**Background**

Data centre staff need to draw a rack server out to change parts, and to lift it away, without tools. We want a pair of sliding rails that carries a 1U or 2U server in a four-post 19 inch rack.

**Goals**

- Carry a 40 kg server drawn right out, its centre of mass 250 mm behind its ears.
- Draw out at least 450 mm, lock there both ways, and let the server go back in or come off.
- Fit and remove rails and server without tools. No catch needs more than 30 N from a finger.
- Hold a lengthwise push or pull of 250 N on one rail.

**Constraints**

- Posts to EIA-310: 9.5 mm square or 7.1 mm round holes in columns 465.1 mm apart, and a 450 mm opening. In each U the outer holes are 31.75 mm apart, with one midway. Posts are 2 to 3 mm thick and stand 610 to 750 mm apart, between facing sides.
- Rails stack at the 44.45 mm pitch.
- Server body 430 mm wide. Each side has four studs in line, 4 mm with 7 mm heads, the first 33 mm behind the ears, the others 28.5, 368.5 and 398.5 mm behind the first. Its ears are hollow 12 mm deep before the posts and carry an M5 thumb screw at the middle hole.
- Dry indoor air.
- At most 3 kg a pair.
- 50,000 pairs a year, at a factory cost of €20 a pair or less.
- The maker is a metal hardware firm with machining, moulding, cold heading, spring coiling, welding, presses to 800 t, heat treatment, plating, powder coating and assembly. It buys castings, extrusions, fasteners, bearings, cable and packaging.

# The design

## Ten millimetres a side

The opening is 450 mm and the server 430 mm, so whatever travels with the server has 10 mm a side. The fixed member stays behind the post and can use 1.7 mm more, so the slide is 11.7 mm thick.

A 40 kg server puts 392 / 2 = 196 N on each rail. With 500 mm of travel its centre of mass stands about 255 mm before the rail's mouth:

- Moment at the mouth: 196 × 0.255 = 50 Nm.
- Rear post at 610 mm: 196 × 255 / 610 = 82 N upward.
- Front post: 196 + 82 = 278 N downward.

## Choices that set the layout

| Question | Chosen | Rejected | Why |
|---|---|---|---|
| Members | Three, travelling 240 + 260 mm | Two of 600 mm | At 450 mm out, two overlap by only 150 mm. With the same ball groups the front group takes about 790 N, against 480 N here at 500 mm. |
| Ball rows | One above the other | Side by side | Two grooves of about 4 mm and two webs of 1.21 mm need 10.4 mm; 10 mm is there. |
| Depth setting | Channel free in a sleeve, fixed by the latched posts | Clamp screw | The latched posts already hold the length; a screw adds a part and a step. |
| Square and round holes | Stepped pins | Exchangeable pins | Loose parts, and a tool to change them. |
| Left and right | One rail, turned over | Two handed rails | The €20 aim: handed rails need a second set of dies. |

## Three members in one thickness

The middle member's flange is doubled back between the two rows, so all balls run in one plane, 7.2 mm from the outer member's back. The balls are 2.5 mm, in grooves of 1.28 mm radius. Each retainer has ten at each end of each row, which makes 80 balls a rail. The front outer group's 480 N is 48 N a ball on average. As the members bend, the end balls take several times that.

The members are 1.21 mm S355. I estimate 110 MPa in the middle member at 40 kg, still to be tested. Brackets, sleeve and extension have the same thickness. Sheet of 1.5 mm for all of these would bring the pair from 2.65 to about 3.2 kg, over the limit.

## Reaching both posts

The extension channel slides 284 mm, so the flanges stand 550 to 834 mm apart. At 750 mm, 216 mm of it is still in the sleeve. At the end of travel a tongue in the channel meets a lance in the sleeve.

Each flange has two pins. The 9 mm base fills a square hole and the 6.4 mm tip a round one. A post with round holes rests on the step, 5.5 mm from the flange, so both latches have two hooks 5.5 mm apart. The pins carry the weight; the latches only keep them in.

## Latches that a pull shuts

Both latches pivot outboard of the post's edge, where their hooks bear, so a pull that draws the rail off its post turns them further shut.

- **Front.** The barbs reach 1.7 mm over the post. A post with round holes lies between the two pairs, so the latch shuts fully on either kind and the middle member passes it with 0.19 mm to spare. It therefore opens only with the middle member in. With a pin 0.35 mm off centre in a round hole, the post presses the nose in by 0.2 mm, so that it rubs on the middle member; the leg must be thinner there. The nose stands 12 mm before the flange, which is 10 mm before a 2 mm post and inside the hollow ear.
- **Rear.** Two arms and a bar form a rocking frame, pressed shut by a leaf spring. The hooks overlap a post with square holes by 2.0 mm. A finger presses the dished bar to free them.

## Locked out, then in or off

At 240 mm a lance on the middle member meets one on the outer member, and a sprung catch drops in front of the latter. On closing, a fin on the inner member lifts the catch. With the server gone, a thumb does.

At full travel a 14 mm fin on the middle member stands between two pawls of the inner member, with 0.8 mm of play. The blue tab frees the front pawl, so the server goes in. The white tab frees the rear pawl, so it comes off with its inner members. Each tab moves its own link 7.5 mm, one way only, and one spring returns both.

The inner members hang on the server's studs by keyholes, and a leaf spring drops over one head. When a server is lifted away, an arm on the plastic entry guide holds the balls at the mouth.

## What each process asks

We have no roll-forming line, and a rolled section would still need a press for its lances, fins and holes. At 100,000 of each member a year a progressive die does both.

| Pieces | Material | Process | Shape it asks for |
|---|---|---|---|
| Outer, middle, inner members | S355, 1.21 mm, zinc plated | Progressive die, grooves coined in the open strip | One thickness, 0.97 mm inside radius |
| Sleeve, extension, rear bracket | DC01, 1.21 mm, zinc plated | Progressive die | 0.65 mm inside radius |
| Front bracket | DC01, 1.21 mm, zinc plated | Blanked, pressed, drilled | Emboss walls at 45° |
| Front latch, catch, pawls | DC01, 0.91, 1.9 and 2.28 mm, case-hardened, zinc plated | Die; pawls blanked | Rounded inner corners |
| Arms, links, retainers | DC01, 0.91 mm; retainers 0.38 mm; zinc plated | Progressive die | Simple bends |
| Latch bar | 430 stainless, 1.52 mm | Progressive die | Shallow dish |
| Two leaf springs | 301 strip, 0.46 and 0.61 mm | Stamped | Inside radius of four thicknesses |
| Wire springs | 301; return spring 304 | Coiled | Legs with seats |
| Pins, boss, shoulder rivets | C10C, zinc plated | Cold headed; boss also drilled and tapped | Steps without undercut, tails to stake |
| Entry guide, finger tabs | Acetal | Moulded | 1 to 2° draft, pegs to stake |

We buy the balls and the plain stainless rivets. Balls come in gauges 0.02 mm apart, and each retainer gets the gauge that suits its measured raceways.

## Assembly from the rear

1. Weld sleeve and front bracket to the outer member, then plate them. No electrode fits beside the front flange, so two flush rivets follow there.
2. Run in the loaded outer retainer; set its stop and the two flush rivets.
3. Stake the front pins and boss; fit the front latch, its spring and its pin.
4. Build up the inner member with links, tabs, pawls, leaf and springs.
5. Load the middle member with the inner retainer, its stop, the guide, the inner member and the catch.
6. Run this set into the outer member from the rear and rivet its stop.
7. Build the rear bracket with its latch.
8. Slide in the extension, joggle its tongue, draw it out and rivet on the rear bracket.

## Check against the brief

| Target | Verdict |
|---|---|
| Posts 610 to 750 mm apart | Met: 550 to 834 mm with square holes, 561 to 845 mm with round |
| 44.45 mm pitch | Not shown with tolerances: 43.6 mm over the flanges leaves 0.85 mm, and 43.34 mm over the rear pivots leaves 1.11 mm. The pins have 0.5 to 0.7 mm of play in their holes, so the rail of a drawn-out server can rise at the rear toward the one above. The rear bracket's walls therefore step inward by 0.35 mm a side behind the outer member, with their arms and pivots; straight walls would leave 0.41 mm, and the rails could touch. At the pivots 1.11 − 0.7 = 0.41 mm remains for the bending tolerances; at the flanges, now the tightest place, 0.85 − 0.7 = 0.15 mm remains for those of their cut edges and pin holes, and of the rack's hole pitch. These must be summed; 0.1 mm off each flange edge would add 0.2 mm |
| 10 mm a side in the opening | Met: the middle member passes 1.3 mm inside the post's edge |
| 12 mm ear hollow | Met: 10 mm used at a 2 mm post |
| M5 thumb screw | Not met on all posts by one screw: the tapped boss starts 4.5 mm (2 mm post, square holes) to 11 mm (3 mm, round) into the ear, with 6.5 mm of thread. It must be tapped deeper, into a shank thicker than the present 4.2 mm, to suit a screw length asked of the buyer |
| 450 mm travel, locked both ways | Met: 493 mm at the least; the ears meet a 3 mm post with round holes 7 mm before the slide is shut |
| 40 kg drawn right out | To be tested |
| 250 N push or pull on one rail | To be tested, front barbs first |
| 30 N at a finger | To be tested; estimates run from 5 to 16 N |
| No tools | Met: studs, pins, latches and tabs all work by hand |
| Dry indoor air | Met: plated or stainless steel and acetal; greased balls |
| 3 kg a pair | Met: 2.65 kg |
| €20 a pair | Not costed yet, to be done before release; one rail for both sides, stamped strip and headed pins serve it |

Weak spots still open:

- The server's front sags by an estimated 11 mm or so when right out. Its room to the servers above and below must be worked out, and the members stiffened if they touch. The grooves bed in under the end balls, as does the outer member's lower corner at the mouth. Both need harder strip if the dents grow with use.
- After a server is refitted, the inner retainer stands 97 mm too far back. Its balls skid over the last 194 mm of that first closing. The retainer needs thicker strip if repeated refits wear its pockets.
- While the server is fed in, the plastic guide carries part of its weight. The stress in its ribs has yet to be worked out.
- The middle member is weak sideways. A hard side push on a drawn-out server relies on the chassis tying both rails together. We must ask the buyer how stiff it is.

design.py (build123d, millimetres) builds the pieces and their assembly, and ends with product, the parts list, where each made piece names the folder of its shop programs. Its other words: bodies: what moves as one, the first standing still; show: about six seconds of the product at work; stands: false if it is held, hung or bolted down; mounted: what a wall, door or bench holds; carries: the load of its use; yearly: how many are made in a year; spec: the ratings, loads, sizes and flows of such a product; tools: tool points with their payload. Part 1 of 2:

FILE: design.py
from math import cos, pi, radians, sin, tan

from build123d import *

# A rail's frame: x runs back from the front flange, y from the outer member's back toward the chassis, z up from the centre line.
INWARD, OUTWARD, UP, REAR = Vector(0, 1, 0), Vector(0, -1, 0), Vector(0, 0, 1), Vector(1, 0, 0)
SIDES = (1, -1)

# Sheet, and its inside bend radius
T, R, HARD_R = 1.21, 0.65, 0.97  # members, brackets, sleeve and extension; the three members are of harder strip
THIN, THIN_R = 0.91, 0.5  # latches and links
THICK, THICK_R = 1.9, 0.96  # catch
PAWL_T, BAR_T, CAGE_T, BAR_LEAF_T, STUD_LEAF_T = 2.28, 1.52, 0.38, 0.46, 0.61
PLAY, SLIP, RUN = 0.1, 0.15, 0.2  # round a rivet, a side in the sleeve, at a pivot

# EIA-310 posts: holes 9.5 square or 7.1 round, 465.1 apart, opening 450
DEPTH, ADJUST = 550, 284
PIN_PITCH, PIN_Y, HOLE_SPAN, OPENING = 31.75, -5.85, 465.1, 450
POST_Y = PIN_Y + (HOLE_SPAN - OPENING) / 2
PIN_L, PIN_TIP, PIN_BASE, PIN_STEP = 9.5, 6.4, 9, 5.5
SHANK, COLLAR, COLLAR_L, PIN_TAIL, BOSS_TAIL = 4.2, 5.4, 1.5, 4.7, 7.6
SCREW, SCREW_CORE, SCREW_L, SCREW_DRILL, SLOT_W, SLOT_L = 5, 4.2, 6.5, 8, 1.6, 1.3  # M5 screw of the chassis' ear
FLANGE_Z, FLANGE_Y = 21.8, -12.5

# Greased raceways, coined in the open strip and then sized; the middle member's flange is doubled back between the two rows of balls
CHASSIS_W, MIDDLE_Y, ROW_Y, CREST_Z = 430, 3, 7.2, 19.1
CHASSIS_Y = PIN_Y + (HOLE_SPAN - CHASSIS_W) / 2
BALL, GROOVE, FLANK, LAND, LIP = 2.5, 1.28, 30, 0.2, 1.25
SLOPE, FOLD = Vector(cos(radians(FLANK)), -sin(radians(FLANK))), (180 + 2 * FLANK) / 3
APEX, GROOVE_CUT, FOLD_CUT = (GROOVE + T / 2) / SLOPE.X, (GROOVE + T / 2) * tan(radians(FLANK)), (HARD_R + T / 2) * tan(radians(FOLD / 2))
KNEE = Vector(0, APEX) + SLOPE * (GROOVE_CUT + LAND + FOLD_CUT)
HAIRPIN = KNEE + SLOPE.rotate(Axis.Z, FOLD) * (2 * FOLD_CUT + LAND)
OUTER_ROW = Vector(ROW_Y, CREST_Z - T - GROOVE)
INNER_ROW = OUTER_ROW - Vector(0, 2 * HAIRPIN.Y)
OUTER_FRONT, FRONT, OUTER_END, MIDDLE_END, INNER_END = 2, 18, 506, 518, 477
MIDDLE_TRAVEL, INNER_TRAVEL = 240, 260
MIDDLE_FACE, INNER_FACE = MIDDLE_Y + T, CHASSIS_Y - T
WALL_Z, WALL_Y = CREST_Z + RUN + T, CHASSIS_Y - 0.5  # the brackets' walls embrace the outer member

# Sleeve and extension
SLEEVE_X, SLEEVE_Z, LIP_Z, LIP_Y = (110.3, 464.3), 21.3, 16.3, -8.7
EXTENSION_X, BAND_Z, BAND_H = (48.3, 509), 7, 1.6
BAND_HOLES, BAND_HOLE = (73.2, 493.4), 4.4
TONGUE_X, TONGUE_W, TONGUE_GAP, TONGUE_KNEE, TONGUE_DROP = (82.3, 106.8), 7.6, 1.3, (100.5, 102.2), 1.45
BRACKET_Y = -T - PLAY  # outside of the rear bracket, inside of the extension

# Front bracket and latch
FRONT_WALL_X, EMBOSS_H = (21.5, 84.6), 1.5
MOUTH_AT = Vector(6, 12.9)  # x and z of the flush rivets that tie the outer member's fork to the bracket
EMBOSS = [(9.2, 22.2, 3.2), (15.6, 22.2, 4), (19.6, 18.1, 3.2), (26.8, 18.1, 3.2), (35.5, 7.1, 17), (100, 7.1, 3.2)]
WINDOW_X, WINDOW_Z, PEEP_X, PEEP_Z, PEEP_R = (7.7, 29.8), 8.9, (1.9, 4.7), 5.8, 0.6
LUG_W, LUG_Z, GUARD_X = 6, WINDOW_Z - R, (24.4, 28.3)  # tabs stand a bend's radius inside the window
PEG_D, PEG_H, PEG_Z = 2, 0.7, 2  # stops the extension
LATCH_AT, LATCH_PIN, LATCH_SWING = Vector(15.5, -5), 2.5, 8
HOOK_Y = POST_Y + RUN  # all that passes a post stays inside it
BARB_X, BARB_H, BARB_RAMP, BARB_ROOT = 3.2, 1.9, 65, 1.5  # square barbs with a lead-in, and round roots
BARBS = [(BARB_X + PIN_STEP, 3.3), (BARB_X, 2.3)]  # face and length, for round and for square holes; the latch shuts fully on both, so the middle member passes it
LATCH_X, LATCH_Z, TAIL_Z, LATCH_BACK, LATCH_JOG = (-sum(BARBS[0]), 29), 6.4, 3.5, -9.2, 13
FOOT_X = (2.2, 5.5)  # the closed latch stands on the bracket
CHEEK_Y, CHEEK_ROOT, CHEEK_RELIEF = -2.2, 5, 1  # two cheeks, bent from the jog, take a pull straight to the pin
DIMPLE_X, DIMPLE_D, DIMPLE_H = 26.2, 2.6, 0.6  # clear of the tail's edge

# Rear bracket and latch
REAR_X, REAR_WALL_END, EAR_X, REAR_SCREW, NECK_H = 473.7, 528.5, (530.5, 544), 4, 1.2
WALL_STEP_X, ARM_WALL_Z = (505, 507), WALL_Z - 0.35  # behind the outer member the walls step in, so that the pivots clear the next rail
LEAD_L, LEAD_W, LEAD_H = 4.5, 10, 1.2  # leads the bracket over the outer member's end
ARM_AT, ARM_SWING, ARM_Z, ARM_BACK, ARM_EYE = Vector(535.5, -5.6), 12, ARM_WALL_Z + RUN / 2, 10.5, 4.5  # pivot outside the hooks, so that a pull shuts them
POST_ROOM, HOOK_H = 4, 2.2  # between flange and hook, and each hook's height
PAD_X, PAD_Z, PRONG_X, PRONG_Z = (509.6, 519.8), 6.5, (523.7, 525.2), 15.6
ARM_PEG, ARM_PEG_D = Vector(524.5, 5.2), 3
BAR_X, BAR_Z, DISH_X, DISH_Z, DISH_H = (566.8, 573.1), 20.2, 565.4, 6.5, 1.5
LEAF_SLIP = 1.5  # the bar slides forward on the leaf as it swings; notches and fork stand back by this
LEAF_X, LEAF_Z, EAR_Z, LEG_Z, FORK_X = (510, 578.2), 15.5, 4.9, 9.3, 562.3 - LEAF_SLIP
LEAF_Y = HOOK_Y + BAR_T + THIN

# Lock-out of the inner member: a fin of the middle member stands between two pawls
STOP_X, STOP_Z, FIN_RELIEF = (32, 46), 6.2, 1.6
NOSE_GAP = STOP_X[1] - STOP_X[0] + 0.8
PAWL_Z, HUB, PAWL_NOSE, PAWL_BITE, PAWL_TAIL, PAWL_TIP, PAWL_SWING = 1.4, 4.4, 20, 1.4, Vector(-34, -1.5), 1.5, 6
LOCK_X = STOP_X[1] + INNER_TRAVEL - NOSE_GAP / 2
PAWL_REACH = NOSE_GAP / 2 + PAWL_NOSE
POST_Z = -0.3

# The blue link goes only rearward and lifts the front pawl, the white one only forward and lifts the rear pawl; x from the lock's middle
LINK_Z, STRIP_Z, LINK_STROKE, LINK_RAMP = (-3.5, 5.4), (-7.7, -3.7), 7.5, 25
WHITE_X, WHITE_SLOTS, BLUE_SLOTS, TABS_X = (-183, 91), (-179, 79), (-106.5, -76), (-160, -95)
HOOKS_X, POST_W, POST_H, POST_HEAD = (-150, -120), 2, 4.2, (4, 1.2)  # the posts on which one spring draws both links home
RETURN_D, RETURN_WIRE = 4, 0.5
TAB_L, TAB_W, TAB_H, TAB_PEGS = 15, 10.6, 3, 4
LINK_MID = sum(LINK_Z) / 2

# Catch of the middle member; a fin of the inner member, or a thumb, lifts it
CATCH_AT, CATCH_SWING, CATCH_HUB, CATCH_EDGE, CATCH_HEEL = Vector(481, 0, -2.3), 9, 4, -1.1, 13
CATCH_Y, CATCH_PEG, CATCH_PEG_D, CATCH_PEG_H = MIDDLE_FACE + PLAY / 2, Vector(-9.5, -0.3), 3, 1
FINGER_AT, FINGER_L, FINGER_ANGLE, FINGER_Y = Vector(-17, 5.1), 7, 35, T + SLIP
THUMB_X, THUMB_Z = (6, 15.5), 4.25
LIFTER_X = (CATCH_AT.X - CATCH_HEEL - 16, CATCH_AT.X - CATCH_HEEL)

# Keyholes for the chassis' studs of 4 with heads of 7, and the leaf; the chassis' ears meet the posts before the slide is shut
KEYHOLES, KEY_L, STUD, STUD_HEAD, CHASSIS_SCREWS = (31.5, 60, 400, 430), 9, 4.3, 7.6, (23.5, 420)
STUD_LEAF_X, STUD_LEAF_ARCH, STUD_LEAF_W = (47, 107), (68, 90), 10.6

# Entry guide; its arm snaps behind a tooth of the inner retainer and parks the balls at the mouth
GUIDE_X, GUIDE_Z, GUIDE_TIP, GUIDE_H, GUIDE_W = (11, 30), (5.6, 7.8), 6.3, 3.6, 20
GUIDE_FLOOR, GUIDE_FOOT, FOOT_Z = 0.5, 1.5, 4.9
GUIDE_PEGS_X, GUIDE_PEG_Z = (21.2, 27.2), 6.35  # two under each rib, which carries the chassis while it is fed in
PARK_X, PARK_Z, NUB_H, NUB_BITE = 38, (-6.7, -5.4), 0.7, 0.55

# Wire springs: wire, coil radius, degrees wound, the two legs
LATCH_SPRING, LOCK_SPRING, CATCH_SPRING = (1.2, 2.1, 1585, 7.2, 8), (0.9, 2.6, 360, 15, 15), (1.2, 2.75, 870, 15, 10.7)
COIL_GAP = 0.05
NOTCH_X = LATCH_AT.X + LATCH_SPRING[1] + LATCH_SPRING[0] / 2  # the outer member is forked round the front latch, and seats its spring

# Flat head rivets: shank, the end that is set flush, head and its height
LARGE, MEDIUM, SMALL = (3, 4.5, 5.5, 0.8), (2.5, 4, 5, 0.7), (2, 3.2, 4, 0.7)
SHOULDER, RIVET_HEAD, PIN_FLARE = 4, 6.5, (3.3, 0.5)
SHORT, LONG, TALL = (T, THIN + RUN, 0.4), (T, PAWL_T + RUN, 0.8), (T, 6.3, 0.8)  # shoulder rivets: sheet, shoulder, head


def at(x, y, z, way, across=None):
    """A place with its own z along way."""
    return Plane(origin=(x, y, z), x_dir=across, z_dir=way).location


# Lances that stop the middle member: the outer one stands between the catch's finger and the middle one
LANCE_L, LANCE_H, LANCE_Z = 10, 1.55, -2.65
MIDDLE_LANCE_X = (485.3, 495.8)
OUTER_LANCE_X = (CATCH_AT.X + FINGER_AT.X + 0.3 - MIDDLE_TRAVEL, MIDDLE_LANCE_X[0] - MIDDLE_TRAVEL)
OUTER_LANCE = at(sum(OUTER_LANCE_X) / 2, T / 2, LANCE_Z, INWARD, -REAR), OUTER_LANCE_X[1] - OUTER_LANCE_X[0], LANCE_L
MIDDLE_LANCE = at(sum(MIDDLE_LANCE_X) / 2, MIDDLE_Y + T / 2, LANCE_Z, OUTWARD, REAR), MIDDLE_LANCE_X[1] - MIDDLE_LANCE_X[0], LANCE_L
SLEEVE_LANCE = at(TONGUE_X[1] + ADJUST + 4.5, -T / 2, 0, OUTWARD, REAR), 9, 5.5

# Retainers, closed: their ends, and those of the web between their forks
CAGE_STOP_X = 23
OUTER_CAGE = (OUTER_FRONT + 1 + MIDDLE_TRAVEL / 2, MIDDLE_END - MIDDLE_TRAVEL / 2)
INNER_CAGE = (FRONT + 1 + INNER_TRAVEL / 2, INNER_END - INNER_TRAVEL / 2)
OUTER_WEB_X = (CAGE_STOP_X + SHOULDER / 2 + MIDDLE_TRAVEL / 2, OUTER_LANCE_X[0])  # it runs under the stop rivet's head, square onto its shoulder
INNER_WEB_X = (STOP_X[1] + INNER_TRAVEL / 2, INNER_CAGE[1])
OUTER_WEB, INNER_WEB, OUTER_FORK, INNER_FORK = T + SHORT[1] / 2, MIDDLE_FACE + 0.33, 9.5, 8.4
BALLS_AN_END, BALL_PITCH, POCKET_L, CAGE_WINDOW = 10, 7, 5, 12
POCKET_D, KEEPER_W, KEEPER_SLIT = BALL + RUN, 0.6, 0.4  # a round pocket, and the tongue in a slot at each end of it

# Where the pins and rivets stand; a rivet's origin is its flush end
PINS = [at(x, PIN_Y, s * PIN_PITCH / 2, way) for x, way in ((0, -REAR), (DEPTH, REAR)) for s in SIDES]
BOSS = at(0, PIN_Y, 0, -REAR, INWARD)
MOUTH_RIVETS = [at(MOUTH_AT.X, -T, s * MOUTH_AT.Y, INWARD) for s in SIDES]  # no electrode fits beside the flange
REAR_RIVETS = [at(x, -PLAY, s * 12.3, OUTWARD) for x in (483.5, 503.5) for s in SIDES]
LEAF_RIVETS = [at(x, BRACKET_Y, 0, INWARD) for x in (513.5, 523.5)]
BAR_RIVETS = [at(569.7, HOOK_Y, s * 15.7, INWARD) for s in SIDES]
STUD_LEAF_RIVETS = [at(STUD_LEAF_X[1] - x, CHASSIS_Y, 0, OUTWARD) for x in (12, 4)]
ARM_RIVETS = [at(ARM_AT.X, ARM_AT.Y, s * (ARM_WALL_Z - T), UP * s) for s in SIDES]
LINK_RIVETS = [at(LOCK_X + x, CHASSIS_Y, LINK_MID, OUTWARD) for x in (*WHITE_SLOTS, *BLUE_SLOTS)]
PAWL_RIVETS = [at(LOCK_X + x, CHASSIS_Y, z, OUTWARD) for x, z in ((-PAWL_REACH, PAWL_Z), (PAWL_REACH, PAWL_Z), (0, POST_Z))]
CATCH_RIVET = at(CATCH_AT.X, MIDDLE_Y, CATCH_AT.Z, INWARD)
CAGE_STOPS = [at(CAGE_STOP_X, 0, 0, INWARD), at(INNER_CAGE[1] + SHOULDER / 2, MIDDLE_Y, 2, INWARD)]
MIDDLE_STOP = at(OUTER_END - 5, 0, 0, INWARD)
RAILS = [Pos(0, 0, FLANGE_Z + z) for z in (0, 57.8)]


def rounded(corners, radius=0):
    """An outline; a corner's third number is its radius."""
    points, ends = [Vector(c[:2]) for c in corners], []
    with BuildSketch() as outline:
        with BuildLine():
            for k, (corner, point) in enumerate(zip(corners, points)):
                before, after = ((points[n % len(points)] - point).normalized() for n in (k - 1, k + 1))
                cut = (*corner, radius)[2] / tan(radians(before.get_angle(after) / 2))
                ends.append((point + before * cut, point + after * cut))
                if cut > 1e-6:
                    TangentArc(ends[k], tangent=-before)
            for (_, start), (end, _) in zip(ends, ends[1:] + ends):
                if (end - start).length > 1e-6:
                    Line(start, end)
        make_face()
    return outline.sketch


def plate(plane, depth, corners, radius=0):
    """An outline, extruded along its plane's normal."""
    with BuildPart() as slab:
        with BuildSketch(plane):
            add(rounded(corners, radius))
        extrude(amount=depth, dir=plane.z_dir)
    return slab.part


def bent(plane, width, t, radius, corners):
    """Bent sheet, by the corners of its middle plane; a corner's third number is its own inside radius."""
    points = [Vector(c[:2]) for c in corners]
    ways = [(b - a).normalized() for a, b in zip(points, points[1:])]
    faces = {1: [], -1: []}
    for corner, point, a, b in zip(corners, points, ways[:1] + ways, ways + ways[-1:]):
        mitre, turn = UP.cross(a + b) * t / 2 / (1 + a.dot(b)), a.cross(b).Z
        for s in SIDES:
            r = (corner[2] if len(corner) > 2 else radius) + t * (s * turn < 0) if abs(turn) > 1e-6 else 0
            faces[s].append(((point + mitre * s).X, (point + mitre * s).Y, r))
    return plate(plane, width, faces[1] + faces[-1][::-1])


def both(half):
    """The upper half of an outline, with its mirror image."""
    return half[::-1] + [(c[0], -c[1], *c[2:]) for c in half if c[1]]


def box(xs, zs):
    return [(xs[0], zs[0]), (xs[1], zs[0]), (xs[1], zs[1]), (xs[0], zs[1])]


def side(y):
    """The plane of x and z at y; it faces outward."""
    return Plane.XZ.offset(-y)


def channel(xs, half, t=T, radius=R):
    return bent(Plane.YZ.offset(xs[0]), xs[1] - xs[0], t, radius, both(half))


def turned(profile):
    """A round piece, by its corners (radius, z)."""
    with BuildPart() as body:
        with BuildSketch(Plane.XZ):
            add(rounded(profile))
        revolve(axis=Axis.Z)
    return body.part


def sunk(size):
    """The countersunk end of a rivet, which fills its hole."""
    hole = (size[0] + PLAY) / 2
    return [(0, 0), (size[1] / 2, 0), (hole, size[1] / 2 - hole)], hole


def rivet_holes(places, size, depth=BAR_T + THIN):
    cone, hole = sunk(size)
    with Locations(places):
        add(turned(cone + [(hole, depth), (0, depth)]), mode=Mode.SUBTRACT)


def lance(place, width, length):
    """A tab cut on three sides and stepped up."""
    root = -length / 2
    tab = bent(Plane.YZ.offset(-width / 2), width, T, 0.1, [(root - 1, 0), (root, 0), (root + LANCE_H, LANCE_H), (-root - LANCE_H * tan(radians(22.5)), LANCE_H)])
    with Locations(place):
        Box(width, length, T, mode=Mode.SUBTRACT)
        add(tab)


def fin(xs, web, z, tip, way, radius):
    """A tab that is bent out of a member's web up to y = tip; its root lies on the side way of z."""
    root, flat = z + way * (T / 2 + radius), abs(tip - web) + radius
    add(plate(side(web + T / 2), T, box((xs[0] - FIN_RELIEF, xs[1] + FIN_RELIEF), (root, root - way * (flat + FIN_RELIEF))), 0.7), mode=Mode.SUBTRACT)
    add(bent(Plane.YZ.offset(xs[0]), xs[1] - xs[0], T, radius, [(web, root), (web, z), (tip, z)]))


def raceway(row, way, radius=R):
    """Shoulder, groove and lip on the middle plane: over the balls (way 1) or under them (-1), opening toward the chassis if over."""
    apex = row.Y + way * APEX
    shoulder, lip = SLOPE * way * (GROOVE_CUT + LAND + (radius + T / 2) * tan(radians(FLANK / 2))), SLOPE * way * (GROOVE_CUT + LIP)
    return (row.X - shoulder.X, apex + shoulder.Y), (row.X, apex, GROOVE), (row.X + lip.X, apex + lip.Y)


def make_outer_member():
    (y, z), groove, _ = raceway(OUTER_ROW, 1, HARD_R)
    with BuildPart() as member:
        add(channel((OUTER_FRONT, OUTER_END), [(T / 2, z), (y, z), groove, (2 * ROW_Y - y, z), (WALL_Y, z)], T, HARD_R))
        add(plate(side(T), T, both([(0, WINDOW_Z), (NOTCH_X, WINDOW_Z, 1.5)])), mode=Mode.SUBTRACT)
        lance(*OUTER_LANCE)
        rivet_holes([CAGE_STOPS[0], MIDDLE_STOP], LARGE)
        rivet_holes(MOUTH_RIVETS, SMALL)
    return member.part


def guide_pegs():
    return [at(x, MIDDLE_Y, s * GUIDE_PEG_Z, INWARD) for x in GUIDE_PEGS_X for s in SIDES]


def make_middle_member():
    over, (_, under, lip) = raceway(INNER_ROW, 1)[1], raceway(OUTER_ROW, -1)
    hairpin = [(p.X, p.Y) for p in (INNER_ROW + KNEE, INNER_ROW + HAIRPIN, OUTER_ROW + Vector(KNEE.X, -KNEE.Y))]
    web, notch = MIDDLE_Y + T / 2, RIVET_HEAD / 2 + RUN
    locked = CATCH_PEG.rotate(Axis.Z, CATCH_SWING) + Vector(0, RUN)
    with BuildPart() as member:
        add(channel((FRONT, MIDDLE_END), [(web, over[1] - (ROW_Y - web) * tan(radians(FLANK))), over, *hairpin, under, lip], T, HARD_R))
        fin(STOP_X, web, STOP_Z + T / 2, INNER_FACE - 0.3, 1, HARD_R)
        with BuildSketch(side(MIDDLE_FACE).shift_origin(CATCH_AT + INWARD * MIDDLE_FACE)):
            add(rounded([(-15.5, 0), (-15.5, 6.5), (-21.5, 10.6), (-25.5, 10.6), (-25.5, 3.5), (-18.5, 0)], 1))  # window for the catch's finger
            SlotCenterPoint((CATCH_PEG + locked) / 2, locked, CATCH_PEG_D + 2 * RUN)  # ends its swing
        extrude(amount=T, mode=Mode.SUBTRACT)
        add(plate(side(MIDDLE_FACE), T, both([(MIDDLE_STOP.position.X - RIVET_HEAD / 2, notch, 2), (MIDDLE_END, notch)])), mode=Mode.SUBTRACT)  # ends on the stop rivet
        lance(*MIDDLE_LANCE)
        rivet_holes([CATCH_RIVET, CAGE_STOPS[1]], LARGE)
        rivet_holes(guide_pegs(), MEDIUM)
    return member.part


def make_inner_member():
    race, web = raceway(INNER_ROW, -1, HARD_R), CHASSIS_Y - T / 2
    with BuildPart() as member:
        add(channel((FRONT, INNER_END), [(web, race[0][1]), *race], T, HARD_R))
        fin(LIFTER_X, web, CATCH_AT.Z + CATCH_EDGE - T / 2, MIDDLE_FACE + GUIDE_FLOOR + RUN, -1, HARD_R)
        with BuildSketch(side(CHASSIS_Y)):
            with Locations([(x + KEY_L / 2, 0) for x in KEYHOLES]):
                SlotCenterToCenter(KEY_L, STUD)
            with Locations([(x + KEY_L, 0) for x in KEYHOLES]):
                Circle(STUD_HEAD / 2)
            with Locations([(x, 0) for x in CHASSIS_SCREWS]):
                Circle(4.5 / 2)  # for M4
        extrude(amount=T, mode=Mode.SUBTRACT)
        rivet_holes(PAWL_RIVETS + LINK_RIVETS, LARGE)
        rivet_holes(STUD_LEAF_RIVETS, SMALL)
    return member.part


def ball_places(cage, row):
    xs = [end + s * (POCKET_L / 2 + 1.5 + k * BALL_PITCH) for k in range(BALLS_AN_END) for end, s in zip(cage, SIDES)]
    return [at(x, row.X, s * row.Y, UP * s, REAR) for s in SIDES for x in xs]

def retainer(cage, row, web, web_x, fork, radius):
    """A forked, windowed channel. A skidding ball bears on its pocket's rim; two bent tongues and the raceway keep it in, and grease holds it until the retainer is in."""
    tongue = bent(Plane.XZ.offset(-KEEPER_W / 2), KEEPER_W, CAGE_T, 0.25, [(POCKET_L / 2, 0), (2, 0), (1.23, -0.92)])
    with BuildPart() as ring:
        add(channel(cage, [(web, row.Y), (row.X + 2.1, row.Y)], CAGE_T, radius))
        with Locations(ball_places(cage, row)):
            Cylinder(POCKET_D / 2, 1, mode=Mode.SUBTRACT)
            Box(POCKET_L, KEEPER_W + 2 * KEEPER_SLIT, 1, mode=Mode.SUBTRACT)
            add([tongue, tongue.rotate(Axis.Z, 180)])
        with BuildSketch(side(web)):
            add([rounded(both([(x, fork, 0.5), (x - s * OUTER_END, fork)])) for x, s in zip(web_x, SIDES) if x not in cage])
            with Locations((sum(web_x) / 2, 0)), GridLocations(2 * CAGE_WINDOW, 0, int((web_x[1] - web_x[0]) / 2 / CAGE_WINDOW), 1):
                RectangleRounded(CAGE_WINDOW, CAGE_WINDOW, 2)
        extrude(amount=CAGE_T, both=True, mode=Mode.SUBTRACT)
    return ring.part


def make_outer_retainer():
    room = SMALL[2] / 2 + 0.5
    x, z = MOUTH_AT.X + room + MIDDLE_TRAVEL / 2, MOUTH_AT.Y + room
    with BuildPart() as ring:
        add(retainer(OUTER_CAGE, OUTER_ROW, OUTER_WEB, OUTER_WEB_X, OUTER_FORK, 0.4))
        add(plate(side(OUTER_WEB + CAGE_T / 2), CAGE_T, both([(OUTER_CAGE[0], z), (x, z, 1.5)])), mode=Mode.SUBTRACT)  # clears the mouth's rivets
    return ring.part


def make_inner_retainer():
    x, top = PARK_X + INNER_TRAVEL / 2, PARK_Z[0] - NUB_H + NUB_BITE
    with BuildPart() as ring:
        add(retainer(INNER_CAGE, INNER_ROW, INNER_WEB, INNER_WEB_X, INNER_FORK, 0.7))
        add(plate(side(INNER_WEB + CAGE_T / 2), CAGE_T, [(x - 4.5, -INNER_FORK), (x + 0.9, -INNER_FORK), (x, top, 0.3), (x - 1.8, top, 0.5)]))  # parking tooth
    return ring.part


def make_sleeve():
    wall, lip = SLEEVE_Z - T / 2, LIP_Y - T / 2
    with BuildPart() as sleeve:
        add(channel(SLEEVE_X, [(-T / 2, wall), (lip, wall), (lip, LIP_Z)]))
        lance(*SLEEVE_LANCE)  # stops the extension's tongue
    return sleeve.part


def make_extension(joggled=True):
    """Its tongue is joggled once it lies in the sleeve."""
    web, wall, lip = BRACKET_Y - T / 2, SLEEVE_Z - T - SLIP - T / 2, LIP_Y + 2 * SLIP - PLAY + T / 2
    band, (root, tip) = web - BAND_H, TONGUE_X
    with BuildPart() as extension:
        add(channel(EXTENSION_X, [(band, BAND_Z), (web, BAND_Z + BAND_H), (web, wall), (lip, wall), (lip, LIP_Z)]))
        fillet([e for e in extension.edges().filter_by(Axis.Y) if abs(abs(e.center().Z) - LIP_Z) < 0.01], 1.5)
        slit = TONGUE_W / 2 + TONGUE_GAP
        cut = [(TONGUE_KNEE[0] - 2, TONGUE_W / 2), (root, TONGUE_W / 2, 0.65), (root, slit, 0.65), (tip + TONGUE_GAP + 0.5, slit, 1.5)]
        add(plate(side(band + T / 2), T, both(cut)), mode=Mode.SUBTRACT)
        knee = [(TONGUE_KNEE[0] - 2, band), (TONGUE_KNEE[0], band), (TONGUE_KNEE[1], band + TONGUE_DROP), (tip, band + TONGUE_DROP)]
        add(bent(Plane.XY.offset(-TONGUE_W / 2), TONGUE_W, T, R, knee if joggled else [knee[0], (tip + 0.4, band)]))
        with Locations([at(x, band, 0, OUTWARD) for x in BAND_HOLES]):
            Cylinder(BAND_HOLE / 2, T, mode=Mode.SUBTRACT)
        rivet_holes(REAR_RIVETS, LARGE)
    return extension.part


def pin_flange(x, way, web):
    """The flange that lies on a post at x; way points along the rail."""
    mid = x + way * T / 2
    with BuildPart() as flange:
        add(bent(Plane.XY.offset(-FLANGE_Z), 2 * FLANGE_Z, T, R, [(x + way * (T + R), web), (mid, web), (mid, FLANGE_Y)]))
        fillet(flange.edges().filter_by(Axis.X).group_by(Axis.Y)[0], 2)
    return flange.part


def walls(xs, web, reach=WALL_Y, corner=2, top=WALL_Z):
    """Two walls that are bent from a bracket's edges."""
    wall = top - T / 2
    with BuildPart() as pair:
        add(bent(Plane.YZ.offset(xs[0]), xs[1] - xs[0], T, R, [(web, top - T - R), (web, wall), (reach, wall)]))
        fillet(pair.edges().filter_by(Axis.Z).group_by(Axis.Y)[-1 if reach > web else 0], corner)
        mirror(about=Plane.XY)
    return pair.part


def embossed(skin):
    """A block whose face is the front bracket's web, skin outside its inner face."""
    with BuildPart() as block:
        add(plate(side(5), 5 + skin, box((-10, 110), (-30, 30))))
        with BuildSketch(side(-skin)):
            add(rounded(both(EMBOSS)))
            if skin < T:
                offset(amount=(skin - T) * tan(radians(22.5)))
        extrude(amount=EMBOSS_H, taper=45)
        foot = block.faces().filter_by(Axis.Y).sort_by(Axis.Y)[1].inner_wires()[0].edges()
        fillet(foot, R + T - skin)
        fillet(block.faces().sort_by(Axis.Y)[0].edges(), R + skin)
    return block.part


def guard_y():
    """Inner face of the tab that ends the front latch's swing."""
    reach, back = GUARD_X[1] - LATCH_AT.X, LATCH_BACK - THIN / 2 - LATCH_AT.Y
    return LATCH_AT.Y + Vector(reach, back).rotate(Axis.Z, -LATCH_SWING).Y


def front_pressing():
    """The front bracket as it leaves the forming tool."""
    top, lug, edge = -EMBOSS_H - T / 2, LUG_Z - T / 2, WALL_Z - T - R
    outline = [(T + R, FLANGE_Z), (15.5, FLANGE_Z, 5), (19.3, edge, 1.5), (FRONT_WALL_X[1], edge)]
    with BuildPart() as bracket:
        add(embossed(T))
        add(embossed(0), mode=Mode.SUBTRACT)
        add(plate(side(5), 10, both(outline)), mode=Mode.INTERSECT)
        add([pin_flange(0, 1, -T / 2), walls(FRONT_WALL_X, -T / 2)])
        add(plate(side(5), 10, box(WINDOW_X, (-WINDOW_Z, WINDOW_Z)), 0.8), mode=Mode.SUBTRACT)
        for s in SIDES:
            ear = bent(Plane.YZ.offset(LATCH_AT.X - LUG_W / 2), LUG_W, T, R, [(top, s * WINDOW_Z), (top, s * lug), (LATCH_AT.Y - LUG_W / 2, s * lug)])
            add(ear.fillet(2.5, ear.edges().filter_by(Axis.Z).group_by(Axis.Y)[0]))
        guard = guard_y() - T / 2
        add(bent(Plane.YZ.offset(GUARD_X[0]), GUARD_X[1] - GUARD_X[0], T, R, [(top, -WINDOW_Z), (top, -lug), (guard, -lug), (guard, -TAIL_Z)]))
        half_shear(at(EXTENSION_X[0] - PEG_D / 2, top, PEG_Z, OUTWARD), PEG_D)
    return bracket.part


def make_front_bracket():
    with BuildPart() as bracket:
        add(front_pressing())
        add(plate(side(0), T, box(PEEP_X, (-PEEP_Z, PEEP_Z)), PEEP_R), mode=Mode.SUBTRACT)
        with Locations(LATCH_AT):
            Cylinder((LATCH_PIN + PLAY) / 2, 2 * WINDOW_Z, mode=Mode.SUBTRACT)
        with Locations(*PINS, BOSS):
            Cylinder(SHANK / 2, 2 * T, mode=Mode.SUBTRACT)
        rivet_holes(MOUTH_RIVETS, SMALL)
    return bracket.part


def half_shear(place, d, h=PEG_H, t=T):
    """A peg pushed half way out of the sheet."""
    with Locations(place * Pos(0, 0, h)):
        Cylinder(d / 2, t)
    with Locations(place * Pos(0, 0, h - t)):
        Cylinder(d / 2, t, mode=Mode.SUBTRACT)


def arm_pegs():
    return [at(ARM_PEG.X, ARM_PEG.Y, s * (ARM_WALL_Z - T / 2), UP * s) for s in SIDES]


def make_rear_bracket():
    web, edge, rear_edge = BRACKET_Y + T / 2, WALL_Z - T - R, ARM_WALL_Z - T - R
    outline = [(REAR_X, edge), (WALL_STEP_X[0], edge), (WALL_STEP_X[1], rear_edge), (EAR_X[1] + 1.5, rear_edge, 0.7), (EAR_X[1] + 1.5, FLANGE_Z, 1.5), (DEPTH - T - R, FLANGE_Z)]
    with BuildPart() as bracket:
        add(plate(side(-PLAY), T, both(outline)))
        add([pin_flange(DEPTH, -1, web), walls((REAR_X, WALL_STEP_X[0]), web)])
        add([walls((WALL_STEP_X[1], REAR_WALL_END), web, top=ARM_WALL_Z), walls(EAR_X, web, ARM_AT.Y - ARM_EYE, 4, ARM_WALL_Z)])
        add(bent(Plane.XY.offset(-LEAD_W / 2), LEAD_W, T, R, [(REAR_X, web), (REAR_X - 1, web), (REAR_X - LEAD_L, web - LEAD_H)]))
        with Locations(at(DEPTH - T, PIN_Y, 0, -REAR)):  # collar, tapped M4
            Cylinder((REAR_SCREW + T) / 2, 2 * NECK_H)
            Cylinder(REAR_SCREW / 2, 4 * T, mode=Mode.SUBTRACT)
        with Locations(PINS):
            Cylinder(SHANK / 2, 2 * T, mode=Mode.SUBTRACT)
        for place in arm_pegs():
            half_shear(place, ARM_PEG_D)
        rivet_holes(REAR_RIVETS + ARM_RIVETS, LARGE)
        rivet_holes(LEAF_RIVETS, MEDIUM)
    return bracket.part


def jog_x(y):
    """Middle of the front latch's jog; it passes the window's edge."""
    return WINDOW_X[0] + RUN + THIN / 2 / cos(radians(LATCH_JOG)) - y * tan(radians(LATCH_JOG))


def make_front_latch():
    (nose, tail), leg, crest, wide = LATCH_X, HOOK_Y + THIN / 2, HOOK_Y - BARB_H, LATCH_Z + BARB_ROOT
    lug, foot = LUG_Z - T - SLIP - THIN / 2, LATCH_Z + THIN_R + THIN / 2
    body, lug_x = lug - THIN / 2 - THIN_R, (LATCH_AT.X - LUG_W / 2, LATCH_AT.X + LUG_W / 2)
    roots = [corner for x, length in BARBS for corner in ((-x - length, LATCH_Z, BARB_ROOT), (-x - length, wide), (-x, wide), (-x, LATCH_Z, BARB_ROOT))]
    upper = [(nose + 1.2, 0, 3), *roots[1:], (lug_x[0] - 1, LATCH_Z), (lug_x[0], lug + THIN / 2), (lug_x[1], lug + THIN / 2, 0.5), (lug_x[1], TAIL_Z, 0.8)]
    wing = [(tail, TAIL_Z, 2.5), (tail, -TAIL_Z), (GUARD_X[1], -TAIL_Z), (GUARD_X[1], -LATCH_Z, 0.5), (GUARD_X[0], -LATCH_Z, 0.5), (GUARD_X[0], -TAIL_Z, 0.5)]
    top, across, down = Vector(jog_x(CHEEK_Y), CHEEK_Y), REAR.rotate(Axis.Z, LATCH_JOG), OUTWARD.rotate(Axis.Z, LATCH_JOG)
    start, knee, heel, end = (tuple(top + across * a + down * d)[:2] for a, d in ((-THIN, 0), (2, 0), (2, CHEEK_ROOT), (-THIN, CHEEK_ROOT)))
    sole = LATCH_BACK + THIN / 2 + PLAY  # backs the tail when that is pressed on its stop
    cheek = [start, (*knee, 2), (lug_x[1], LATCH_AT.Y + LUG_W / 2, 2.5), (lug_x[1], sole, 0.5), (LATCH_AT.X - 1, sole, 2), (*heel, 1), end]
    with BuildPart() as latch:
        add(bent(Plane.XY.offset(-wide), 2 * wide, THIN, THIN_R, [(nose, leg), (jog_x(leg), leg), (jog_x(LATCH_BACK), LATCH_BACK), (tail, LATCH_BACK)]))
        add(plate(side(5), 20, both(upper) + wing[::-1]), mode=Mode.INTERSECT)
        for s in SIDES:
            relief = box((-CHEEK_RELIEF, CHEEK_ROOT + CHEEK_RELIEF), (-s * body, -s * wide))
            add(plate(Plane(top - across * THIN, down, across), 2 * THIN, relief, THIN / 2), mode=Mode.SUBTRACT)
            add(bent(Plane(top, across, down), 2 * CHEEK_ROOT, THIN, THIN_R, [(0, s * body), (0, s * lug), (2 * LUG_W, s * lug)]) & plate(Plane.XY, s * FLANGE_Z, cheek))
            add(bent(Plane.YZ.offset(FOOT_X[0]), FOOT_X[1] - FOOT_X[0], THIN, THIN_R, [(leg, s * LATCH_Z), (leg, s * foot), (0, s * foot)]))
            for x, length in BARBS:
                toe, wall = -x - length, s * (foot + BARB_ROOT)
                tooth = [(-x, leg + THIN), (-x, crest, 0.5), (toe + BARB_H / tan(radians(BARB_RAMP)), crest, 0.8), (toe, HOOK_Y), (toe, leg + THIN)]
                add(bent(Plane.YZ.offset(toe), length, THIN, THIN_R, [(leg, s * wide), (leg, wall), (crest, wall)]) & plate(Plane.XY, s * FLANGE_Z, tooth))
        with Locations(LATCH_AT):
            Cylinder((LATCH_PIN + RUN) / 2, 2 * WINDOW_Z, mode=Mode.SUBTRACT)
        for y, mode in ((LATCH_BACK - THIN / 2, Mode.ADD), (LATCH_BACK + THIN / 2, Mode.SUBTRACT)):
            with Locations(at(DIMPLE_X, y - DIMPLE_H / 2, 0, OUTWARD)):
                Cone(DIMPLE_D / 2 + DIMPLE_H, DIMPLE_D / 2, DIMPLE_H, mode=mode)
    return latch.part


def make_upper_arm():
    mid, pad, tab = ARM_Z + THIN / 2, BRACKET_Y - THIN / 2, LEAF_Y - THIN / 2
    front_edge, rear_edge, hook = BRACKET_Y + THIN_R, LEAF_Y + THIN_R, DEPTH + POST_ROOM
    tab_x = (BAR_X[0] + 0.2, BAR_X[1] - 0.7)
    eye = ARM_AT.Y - ARM_EYE
    outline = [(PAD_X[0], front_edge), (REAR_WALL_END, front_edge, 1), (ARM_AT.X - ARM_EYE, eye, 4), (ARM_AT.X + ARM_EYE, eye, 4), (EAR_X[1], HOOK_Y, 2),
               (hook, HOOK_Y, 0.5), (hook, HOOK_Y - HOOK_H, 0.4),  # hook for square holes
               (hook + PIN_STEP, HOOK_Y - HOOK_H, 0.5), (hook + PIN_STEP, HOOK_Y - 2 * HOOK_H, 0.4),  # hook for round holes
               (hook + PIN_STEP + 1.2, HOOK_Y - 2 * HOOK_H, 1), (tab_x[0] - 2.5, HOOK_Y, 1), (tab_x[0] - 1.5, rear_edge, 0.5), (tab_x[1], rear_edge),
               (tab_x[1], ARM_BACK - 2.7, 1.5), (ARM_AT.X, ARM_BACK, 10), (PAD_X[0], ARM_BACK, 3)]
    swung = ARM_AT + (ARM_PEG - ARM_AT).rotate(Axis.Z, -ARM_SWING)
    back = (ARM_PEG - swung).normalized() * 0.25
    with BuildPart() as arm:
        add(plate(Plane.XY.offset(ARM_Z), THIN, outline))
        for (x0, x1), y, edge, z, r in ((PAD_X, pad, front_edge, PAD_Z, 5), (PRONG_X, pad, front_edge, PRONG_Z, 0.5), (tab_x, tab, rear_edge, LEG_Z + 1, 1)):
            ear = bent(Plane.YZ.offset(x0), x1 - x0, THIN, THIN_R, [(edge, mid), (y, mid), (y, z)])
            add(ear.fillet(r, ear.edges().filter_by(Axis.Y).group_by(Axis.Z)[0]))
        with BuildSketch(Plane.XY.offset(ARM_Z)):
            with Locations(ARM_AT):
                Circle((SHOULDER + RUN) / 2)
            SlotCenterPoint((ARM_PEG + swung) / 2 + back, swung + back, ARM_PEG_D + 0.5)  # ends the swing
        extrude(amount=THIN, mode=Mode.SUBTRACT)
        rivet_holes(BAR_RIVETS, SMALL)
    return arm.part


def make_lower_arm():
    return mirror(make_upper_arm(), about=Plane.XY)


def make_latch_bar():
    y = HOOK_Y + BAR_T / 2
    outline = [(DISH_X, DISH_Z + 2.1, 0.7), (BAR_X[0], DISH_Z + 2.1, 0.6), (BAR_X[0], BAR_Z, 1), (BAR_X[1], BAR_Z, 1)]
    with BuildPart() as bar:
        add(channel((DISH_X, BAR_X[1]), [(y + 2 * DISH_H, 0, 10), (y, DISH_Z), (y, BAR_Z)], BAR_T, BAR_T))
        add(plate(side(10), 10, both(outline)), mode=Mode.INTERSECT)
        rivet_holes(BAR_RIVETS, SMALL)
    return bar.part


def make_latch_leaf():
    t, (root, tip) = BAR_LEAF_T, LEAF_X
    low, high, r = t / 2 - PLAY, LEAF_Y + t / 2, 4 * t
    step = high - 1.6
    ear = [(FORK_X, LEG_Z), (BAR_X[1] - 1, LEG_Z, 0.5), (BAR_X[1] - 1, EAR_Z, 0.5), (tip, EAR_Z, 1), (tip, LEAF_Z - 3.5, 2), (tip - 3.5, LEAF_Z, 2), (root, LEAF_Z, 2)]
    with BuildPart() as leaf:
        add(bent(Plane.XY.offset(-LEAF_Z), 2 * LEAF_Z, t, r, [(root, low), (529, low), (534, step), (DEPTH + 2.2, step), (DEPTH + 4, high), (tip, high)]))
        add(plate(side(10), 20, both(ear)), mode=Mode.INTERSECT)
        for z in (EAR_Z, -LEG_Z + 0.6):
            add(bent(Plane.XY.offset(z), LEG_Z - EAR_Z - 0.6, t, r, [(FORK_X, high), (FORK_X + 1.25, high), (FORK_X + 2.3, high - 1.8)]))
        with BuildSketch(side(LEAF_Y + t)), Locations([(p.position.X - LEAF_SLIP / 2, p.position.Z) for p in BAR_RIVETS]):
            SlotCenterToCenter(LEAF_SLIP, SMALL[2] + 1.2)  # notches for the rivets' heads
        extrude(amount=t, mode=Mode.SUBTRACT)
        rivet_holes(LEAF_RIVETS, MEDIUM)
    return leaf.part


def make_pawl():
    seat = POST_Z + LOCK_SPRING[1] + LOCK_SPRING[0] / 2 - PAWL_Z  # the spring presses here with the tip of its leg only
    tip = PAWL_REACH - LOCK_SPRING[3]
    top, under = STOP_Z + PAWL_BITE - PAWL_Z, PAWL_TAIL.Y - PAWL_TIP + 0.3
    with BuildPart() as pawl:
        with BuildSketch(side(PAWL_T / 2)):
            add(rounded([(0, HUB - 0.1), (PAWL_NOSE, top, 0.2), (PAWL_NOSE, top - 3, 1), (tip + 0.6, seat, 1), (11, seat, 1), (2.5, -3.5), (-3, under),
                         (PAWL_TAIL.X, under), (PAWL_TAIL.X, PAWL_TAIL.Y + PAWL_TIP - 0.1)]))
            Circle(HUB)
            with Locations(PAWL_TAIL):
                Circle(PAWL_TIP)
            Circle((SHOULDER + RUN) / 2, mode=Mode.SUBTRACT)
        extrude(amount=PAWL_T)
    return pawl.part


def tab_pegs(x):
    return [at(x + s * TAB_PEGS, 0, 0, OUTWARD) for s in SIDES]


def cam(way):
    """Land and ramp under the tail of the front pawl (way -1) or the rear one (1)."""
    land, tail = PAWL_Z + PAWL_TAIL.Y - PAWL_TIP, PAWL_REACH - PAWL_TAIL.X
    foot = tail + PAWL_TIP * tan(radians(LINK_RAMP / 2))
    return [(way * (tail - 2.5), land), (way * foot, land), (way * (foot + (LINK_Z[1] - land) / tan(radians(LINK_RAMP))), LINK_Z[1])]

def link(outline, slots, tab, hook, way):
    """A link whose slots run from their rivets along way; a headed post at x = hook takes the spring's eye."""
    post, (head_w, head_h) = hook - way * THIN / 2, POST_HEAD
    with BuildPart() as bar:
        add(plate(side(0), THIN, outline, 0.6))
        add(bent(Plane.XY.offset(LINK_MID - POST_W / 2), POST_W, THIN, THIN_R, [(hook - way * 2, -THIN / 2), (post, -THIN / 2), (post, -POST_H)]))
        add(plate(Plane.YZ.offset(post - THIN / 2), THIN, box((-POST_H, head_h - POST_H), (LINK_MID - head_w / 2, LINK_MID + head_w / 2)), 0.5))
        with BuildSketch(side(0)), Locations([(x + way * LINK_STROKE / 2, LINK_MID) for x in slots]):
            SlotOverall(SHOULDER + LINK_STROKE, SHOULDER + RUN)
        extrude(amount=THIN, mode=Mode.SUBTRACT)
        rivet_holes(tab_pegs(tab), SMALL)
    return bar.part

def make_white_link():
    (front, rear), (low, strip), high, block = WHITE_X, STRIP_Z, LINK_Z[1], HOOKS_X[0] - 2
    outline = [(front, low), (rear, low), (rear, high), *cam(1)[::-1], (cam(1)[0][0] - 2, strip), (block, strip), (block, high), (front, high)]
    return link(outline, WHITE_SLOTS, TABS_X[0], HOOKS_X[0], 1)


def make_blue_link():
    (low, high), front = LINK_Z, HOOKS_X[1] + 2
    return link([(front, low), (cam(-1)[0][0], low), *cam(-1), (front, high)], BLUE_SLOTS, TABS_X[1], HOOKS_X[1], -1)


def make_return_spring():
    return turned(box((RETURN_D / 2 - RETURN_WIRE, RETURN_D / 2), (0, HOOKS_X[1] - HOOKS_X[0])))


def peg(size, length, staked):
    """A moulded peg from its flush end: as staked, or as moulded, of the same volume."""
    cone, hole = sunk(size)
    flush = turned(cone + [(hole, length), (0, length)])
    extra = flush.volume / (pi * (hole - 0.03) ** 2) - length
    return flush if staked else turned([(0, -extra), (hole - 0.03, -extra), (hole - 0.03, length), (0, length)])


def make_finger_tab(staked=True):
    with BuildPart() as tab:
        with BuildSketch(side(-THIN)):
            RectangleRounded(TAB_L, TAB_W, 2)
        extrude(amount=1.6, taper=2)
        with BuildSketch(side(-THIN - 1.6)), GridLocations(TAB_L / 3, 0, 3, 1):
            RectangleRounded(1.4, TAB_W - 2, 0.6)
        extrude(amount=TAB_H - 1.6, taper=2)
        fillet([e for w in tab.faces().filter_by(Axis.Y).group_by(Axis.Y)[1][0].inner_wires() for e in w.edges()], 0.4)
        with Locations(tab_pegs(0)):
            add(peg(SMALL, THIN, staked))
    return tab.part


def make_entry_guide(staked=True):
    (front, rear), (inside, outside), (low, high) = GUIDE_X, GUIDE_Z, PARK_Z
    floor, back, top = MIDDLE_FACE + GUIDE_FLOOR, MIDDLE_Y + PLAY, MIDDLE_FACE + GUIDE_H
    arm = [(rear, low), (PARK_X, low), (PARK_X + NUB_H * tan(radians(30)), low - NUB_H, 0.3), (PARK_X + 1.4, low - NUB_H, 0.5), (PARK_X + 3, low), (PARK_X + 3, high, 0.5), (rear, high)]
    with BuildPart() as guide:
        with BuildSketch(side(MIDDLE_FACE)):
            add(rounded([(front, inside), (rear, inside), (rear, outside), (FRONT - 1, outside), (front, GUIDE_TIP)]))
            mirror(about=Plane.XZ)
        extrude(amount=-GUIDE_H, taper=1)
        add(plate(Plane.XY.offset(-outside), 2 * outside, [(front, floor + 1), (front + 4, top), (front, top)]), mode=Mode.SUBTRACT)
        add(plate(Plane.XY.offset(-GUIDE_W / 2), GUIDE_W, [(front, back), (FRONT, back), (FRONT, floor), (front + 1.5, floor), (front, MIDDLE_FACE)]))
        for s in SIDES:
            add(plate(side(MIDDLE_FACE), -GUIDE_FOOT, box((FRONT - 1, rear), (s * FOOT_Z, s * outside))))
        add(plate(side(MIDDLE_FACE), -GUIDE_FOOT, arm))
        with Locations(guide_pegs()):
            add(peg(MEDIUM, T, staked))
    return guide.part


def make_catch():
    way, bend, y = Vector(-1, 0).rotate(Axis.Z, -FINGER_ANGLE), THICK / 2 + THICK_R, CATCH_Y + THICK / 2
    neck, heel, tip = (FINGER_AT + way * r + UP.cross(way) * bend for r in (-1.5, 0, FINGER_L))
    root = THUMB_Z - THICK_R
    outline = [(-3, CATCH_HUB, 10), (neck.X, neck.Y, 1), (heel.X, heel.Y), (tip.X, tip.Y), (-32, 5.2, 1), (-19.5, CATCH_EDGE, 2), (-CATCH_HEEL, CATCH_EDGE),
               (-CATCH_HEEL, -CATCH_HUB, 1), (THUMB_X[1], -CATCH_HUB, 3), (THUMB_X[1], root), (THUMB_X[0] - 2, root, 1), (2.5, CATCH_HUB, 2)]
    with BuildPart() as catch:
        add(plate(side(CATCH_Y + THICK), THICK, outline))
        add(bent(Plane((FINGER_AT.X, 0, FINGER_AT.Y), INWARD, (way.X, 0, way.Y)), FINGER_L, THICK, THICK_R, [(y, bend), (y, 0), (FINGER_Y, 0)]))
        thumb = bent(Plane.YZ.offset(THUMB_X[0]), THUMB_X[1] - THUMB_X[0], THICK, THICK_R, [(y, root), (y, root + bend), (WALL_Y, root + bend)])
        add(thumb.fillet(1, thumb.edges().filter_by(Axis.Z).group_by(Axis.Y)[-1]))
        half_shear(at(CATCH_PEG.X, y, CATCH_PEG.Y, OUTWARD), CATCH_PEG_D, CATCH_PEG_H, THICK)
        with Locations(at(0, y, 0, INWARD)):
            Cylinder((SHOULDER + RUN) / 2, THICK, mode=Mode.SUBTRACT)
    return catch.part


def make_stud_leaf():
    t, (tip, root), (start, end) = STUD_LEAF_T, STUD_LEAF_X, STUD_LEAF_ARCH
    y = INNER_FACE - t / 2
    with BuildPart() as leaf:
        add(bent(Plane.XY.offset(-STUD_LEAF_W / 2), STUD_LEAF_W, t, 4 * t, [(tip, y - 3), (tip + 5.5, y), (start, y), ((start + end) / 2, y - 1), (end, y), (root, y)]))
        fillet(leaf.edges().filter_by(lambda e: abs(e.length - t) < 0.01), 2)
        with Locations(at(KEYHOLES[1], y, 0, OUTWARD)):
            Cylinder(STUD_HEAD / 2, t, mode=Mode.SUBTRACT)
        rivet_holes(STUD_LEAF_RIVETS, SMALL)
    return leaf.part


def spring_tips(size):
    wire, r, wound, first, second = size
    return Vector(r, -first), Vector(r, second, (wire + COIL_GAP) * wound / 360).rotate(Axis.Z, wound)


def torsion_spring(size):
    wire, r, wound, first, second = size
    (start, end), half = spring_tips(size), wire / 2 + 0.02
    with BuildPart() as spring:
        add(turned([(x, z, wire / 3) for x, z in box((r - half, r + half), (-half, end.Z + half))]))
        for tip, way, length in ((start, INWARD, first), (end, OUTWARD.rotate(Axis.Z, wound), second)):
            with Locations(at(*tip, way)):
                Cylinder(wire / 2, length, align=(Align.CENTER, Align.CENTER, Align.MIN))
    return spring.part


def make_latch_spring():
    return torsion_spring(LATCH_SPRING)


def make_lock_spring():
    return torsion_spring(LOCK_SPRING)


def make_catch_spring():
    return torsion_spring(CATCH_SPRING)


def staked_tail(length):
    """A pin's end behind the flange, with the collar that holds it."""
    r, back = SHANK / 2, -T - COLLAR_L
    return [(0, -length), (r, -length, 0.4), (r, back), (COLLAR / 2, back, 0.4), (COLLAR / 2, -T), (r, -T), (r, 0)]


def pin_steps():
    """The base for square holes and the tip for round ones, EIA-310."""
    base, tip = PIN_BASE / 2, PIN_TIP / 2
    return [(base, 0, 0.2), (base, PIN_STEP, 0.5), (tip, PIN_STEP, 0.2), (tip, PIN_L, 0.5), (0, PIN_L)]


def make_locating_pin():
    return turned(staked_tail(PIN_TAIL) + pin_steps())


def barrel():
    return [(PIN_TIP / 2, 0, 0.2), (PIN_TIP / 2, PIN_L, 0.4), (0, PIN_L)]


def make_centre_boss():
    thread, floor = PIN_L - SCREW_L, PIN_L - SCREW_DRILL
    bore = [(SCREW / 2, PIN_L), (SCREW / 2, thread), (SCREW_CORE / 2, thread), (SCREW_CORE / 2, floor), (0, floor - 0.3 * SCREW_CORE)]
    with BuildPart() as boss:
        add(turned(staked_tail(BOSS_TAIL) + barrel()[:-1] + bore))
        with Locations((0, 0, PIN_L)):
            Box(2 * PIN_TIP, SLOT_W, 2 * SLOT_L, mode=Mode.SUBTRACT)
    return boss.part


def flat_head(z, d, h):
    return [(d / 2, z), (d / 2, z + h, 0.3), (0, z + h)]


def make_latch_pin():
    flare = [(r, -z, *more) for r, z, *more in flat_head(LUG_Z, *PIN_FLARE)]
    return turned(flare[::-1] + [(LATCH_PIN / 2, -LUG_Z), (LATCH_PIN / 2, LUG_Z)] + flat_head(LUG_Z, *SMALL[2:]))


def shoulder(size):
    sheet, length, head = size
    return [(SHOULDER / 2, sheet), (SHOULDER / 2, sheet + length)] + flat_head(sheet + length, RIVET_HEAD, head)


def shoulder_rivet(size):
    cone, hole = sunk(LARGE)
    return turned(cone + [(hole, size[0])] + shoulder(size))


def make_long_rivet():
    return shoulder_rivet(LONG)


def make_short_rivet():
    return shoulder_rivet(SHORT)


def make_tall_rivet():
    return shoulder_rivet(TALL)


def rivet(size, grip):
    cone, hole = sunk(size)
    return turned(cone + [(hole, grip)] + flat_head(grip, *size[2:]))


def make_large_rivet():
    return rivet(LARGE, 2 * T)


def make_leaf_rivet():
    return rivet(SMALL, T + STUD_LEAF_T)


def make_medium_rivet():
    return rivet(MEDIUM, T + BAR_LEAF_T)


def make_small_rivet():
    return rivet(SMALL, BAR_T + THIN)


def make_ball():
    with BuildPart() as ball:
        Sphere(BALL / 2)
    return ball.part


def copies(piece, *places):
    """A piece at each of its places, in both rails."""
    return [rail * place * piece for rail in RAILS for place in places or [Pos()]]


LINK_AT = Pos(LOCK_X, INNER_FACE - RUN / 2, 0)
PAWLS = [Pos(LOCK_X - s * PAWL_REACH, INNER_FACE - LONG[1] / 2, PAWL_Z) * Rot(Z=90 - 90 * s) for s in SIDES]
LATCH_SPRING_AT = at(LATCH_AT.X, LATCH_AT.Y, 2.75, -UP, REAR)
LOCK_SPRING_AT = at(LOCK_X, INNER_FACE - 0.75, POST_Z, OUTWARD, UP)
CATCH_SPRING_AT = at(CATCH_AT.X, CATCH_Y + THICK + 0.66, CATCH_AT.Z, INWARD, (-UP).rotate(Axis.Y, 25))  # one leg in the raceway, one under the thumb tab
RETURN_SPRING_AT = LINK_AT * at(HOOKS_X[0], -RETURN_D / 2 - PLAY, LINK_MID, REAR)
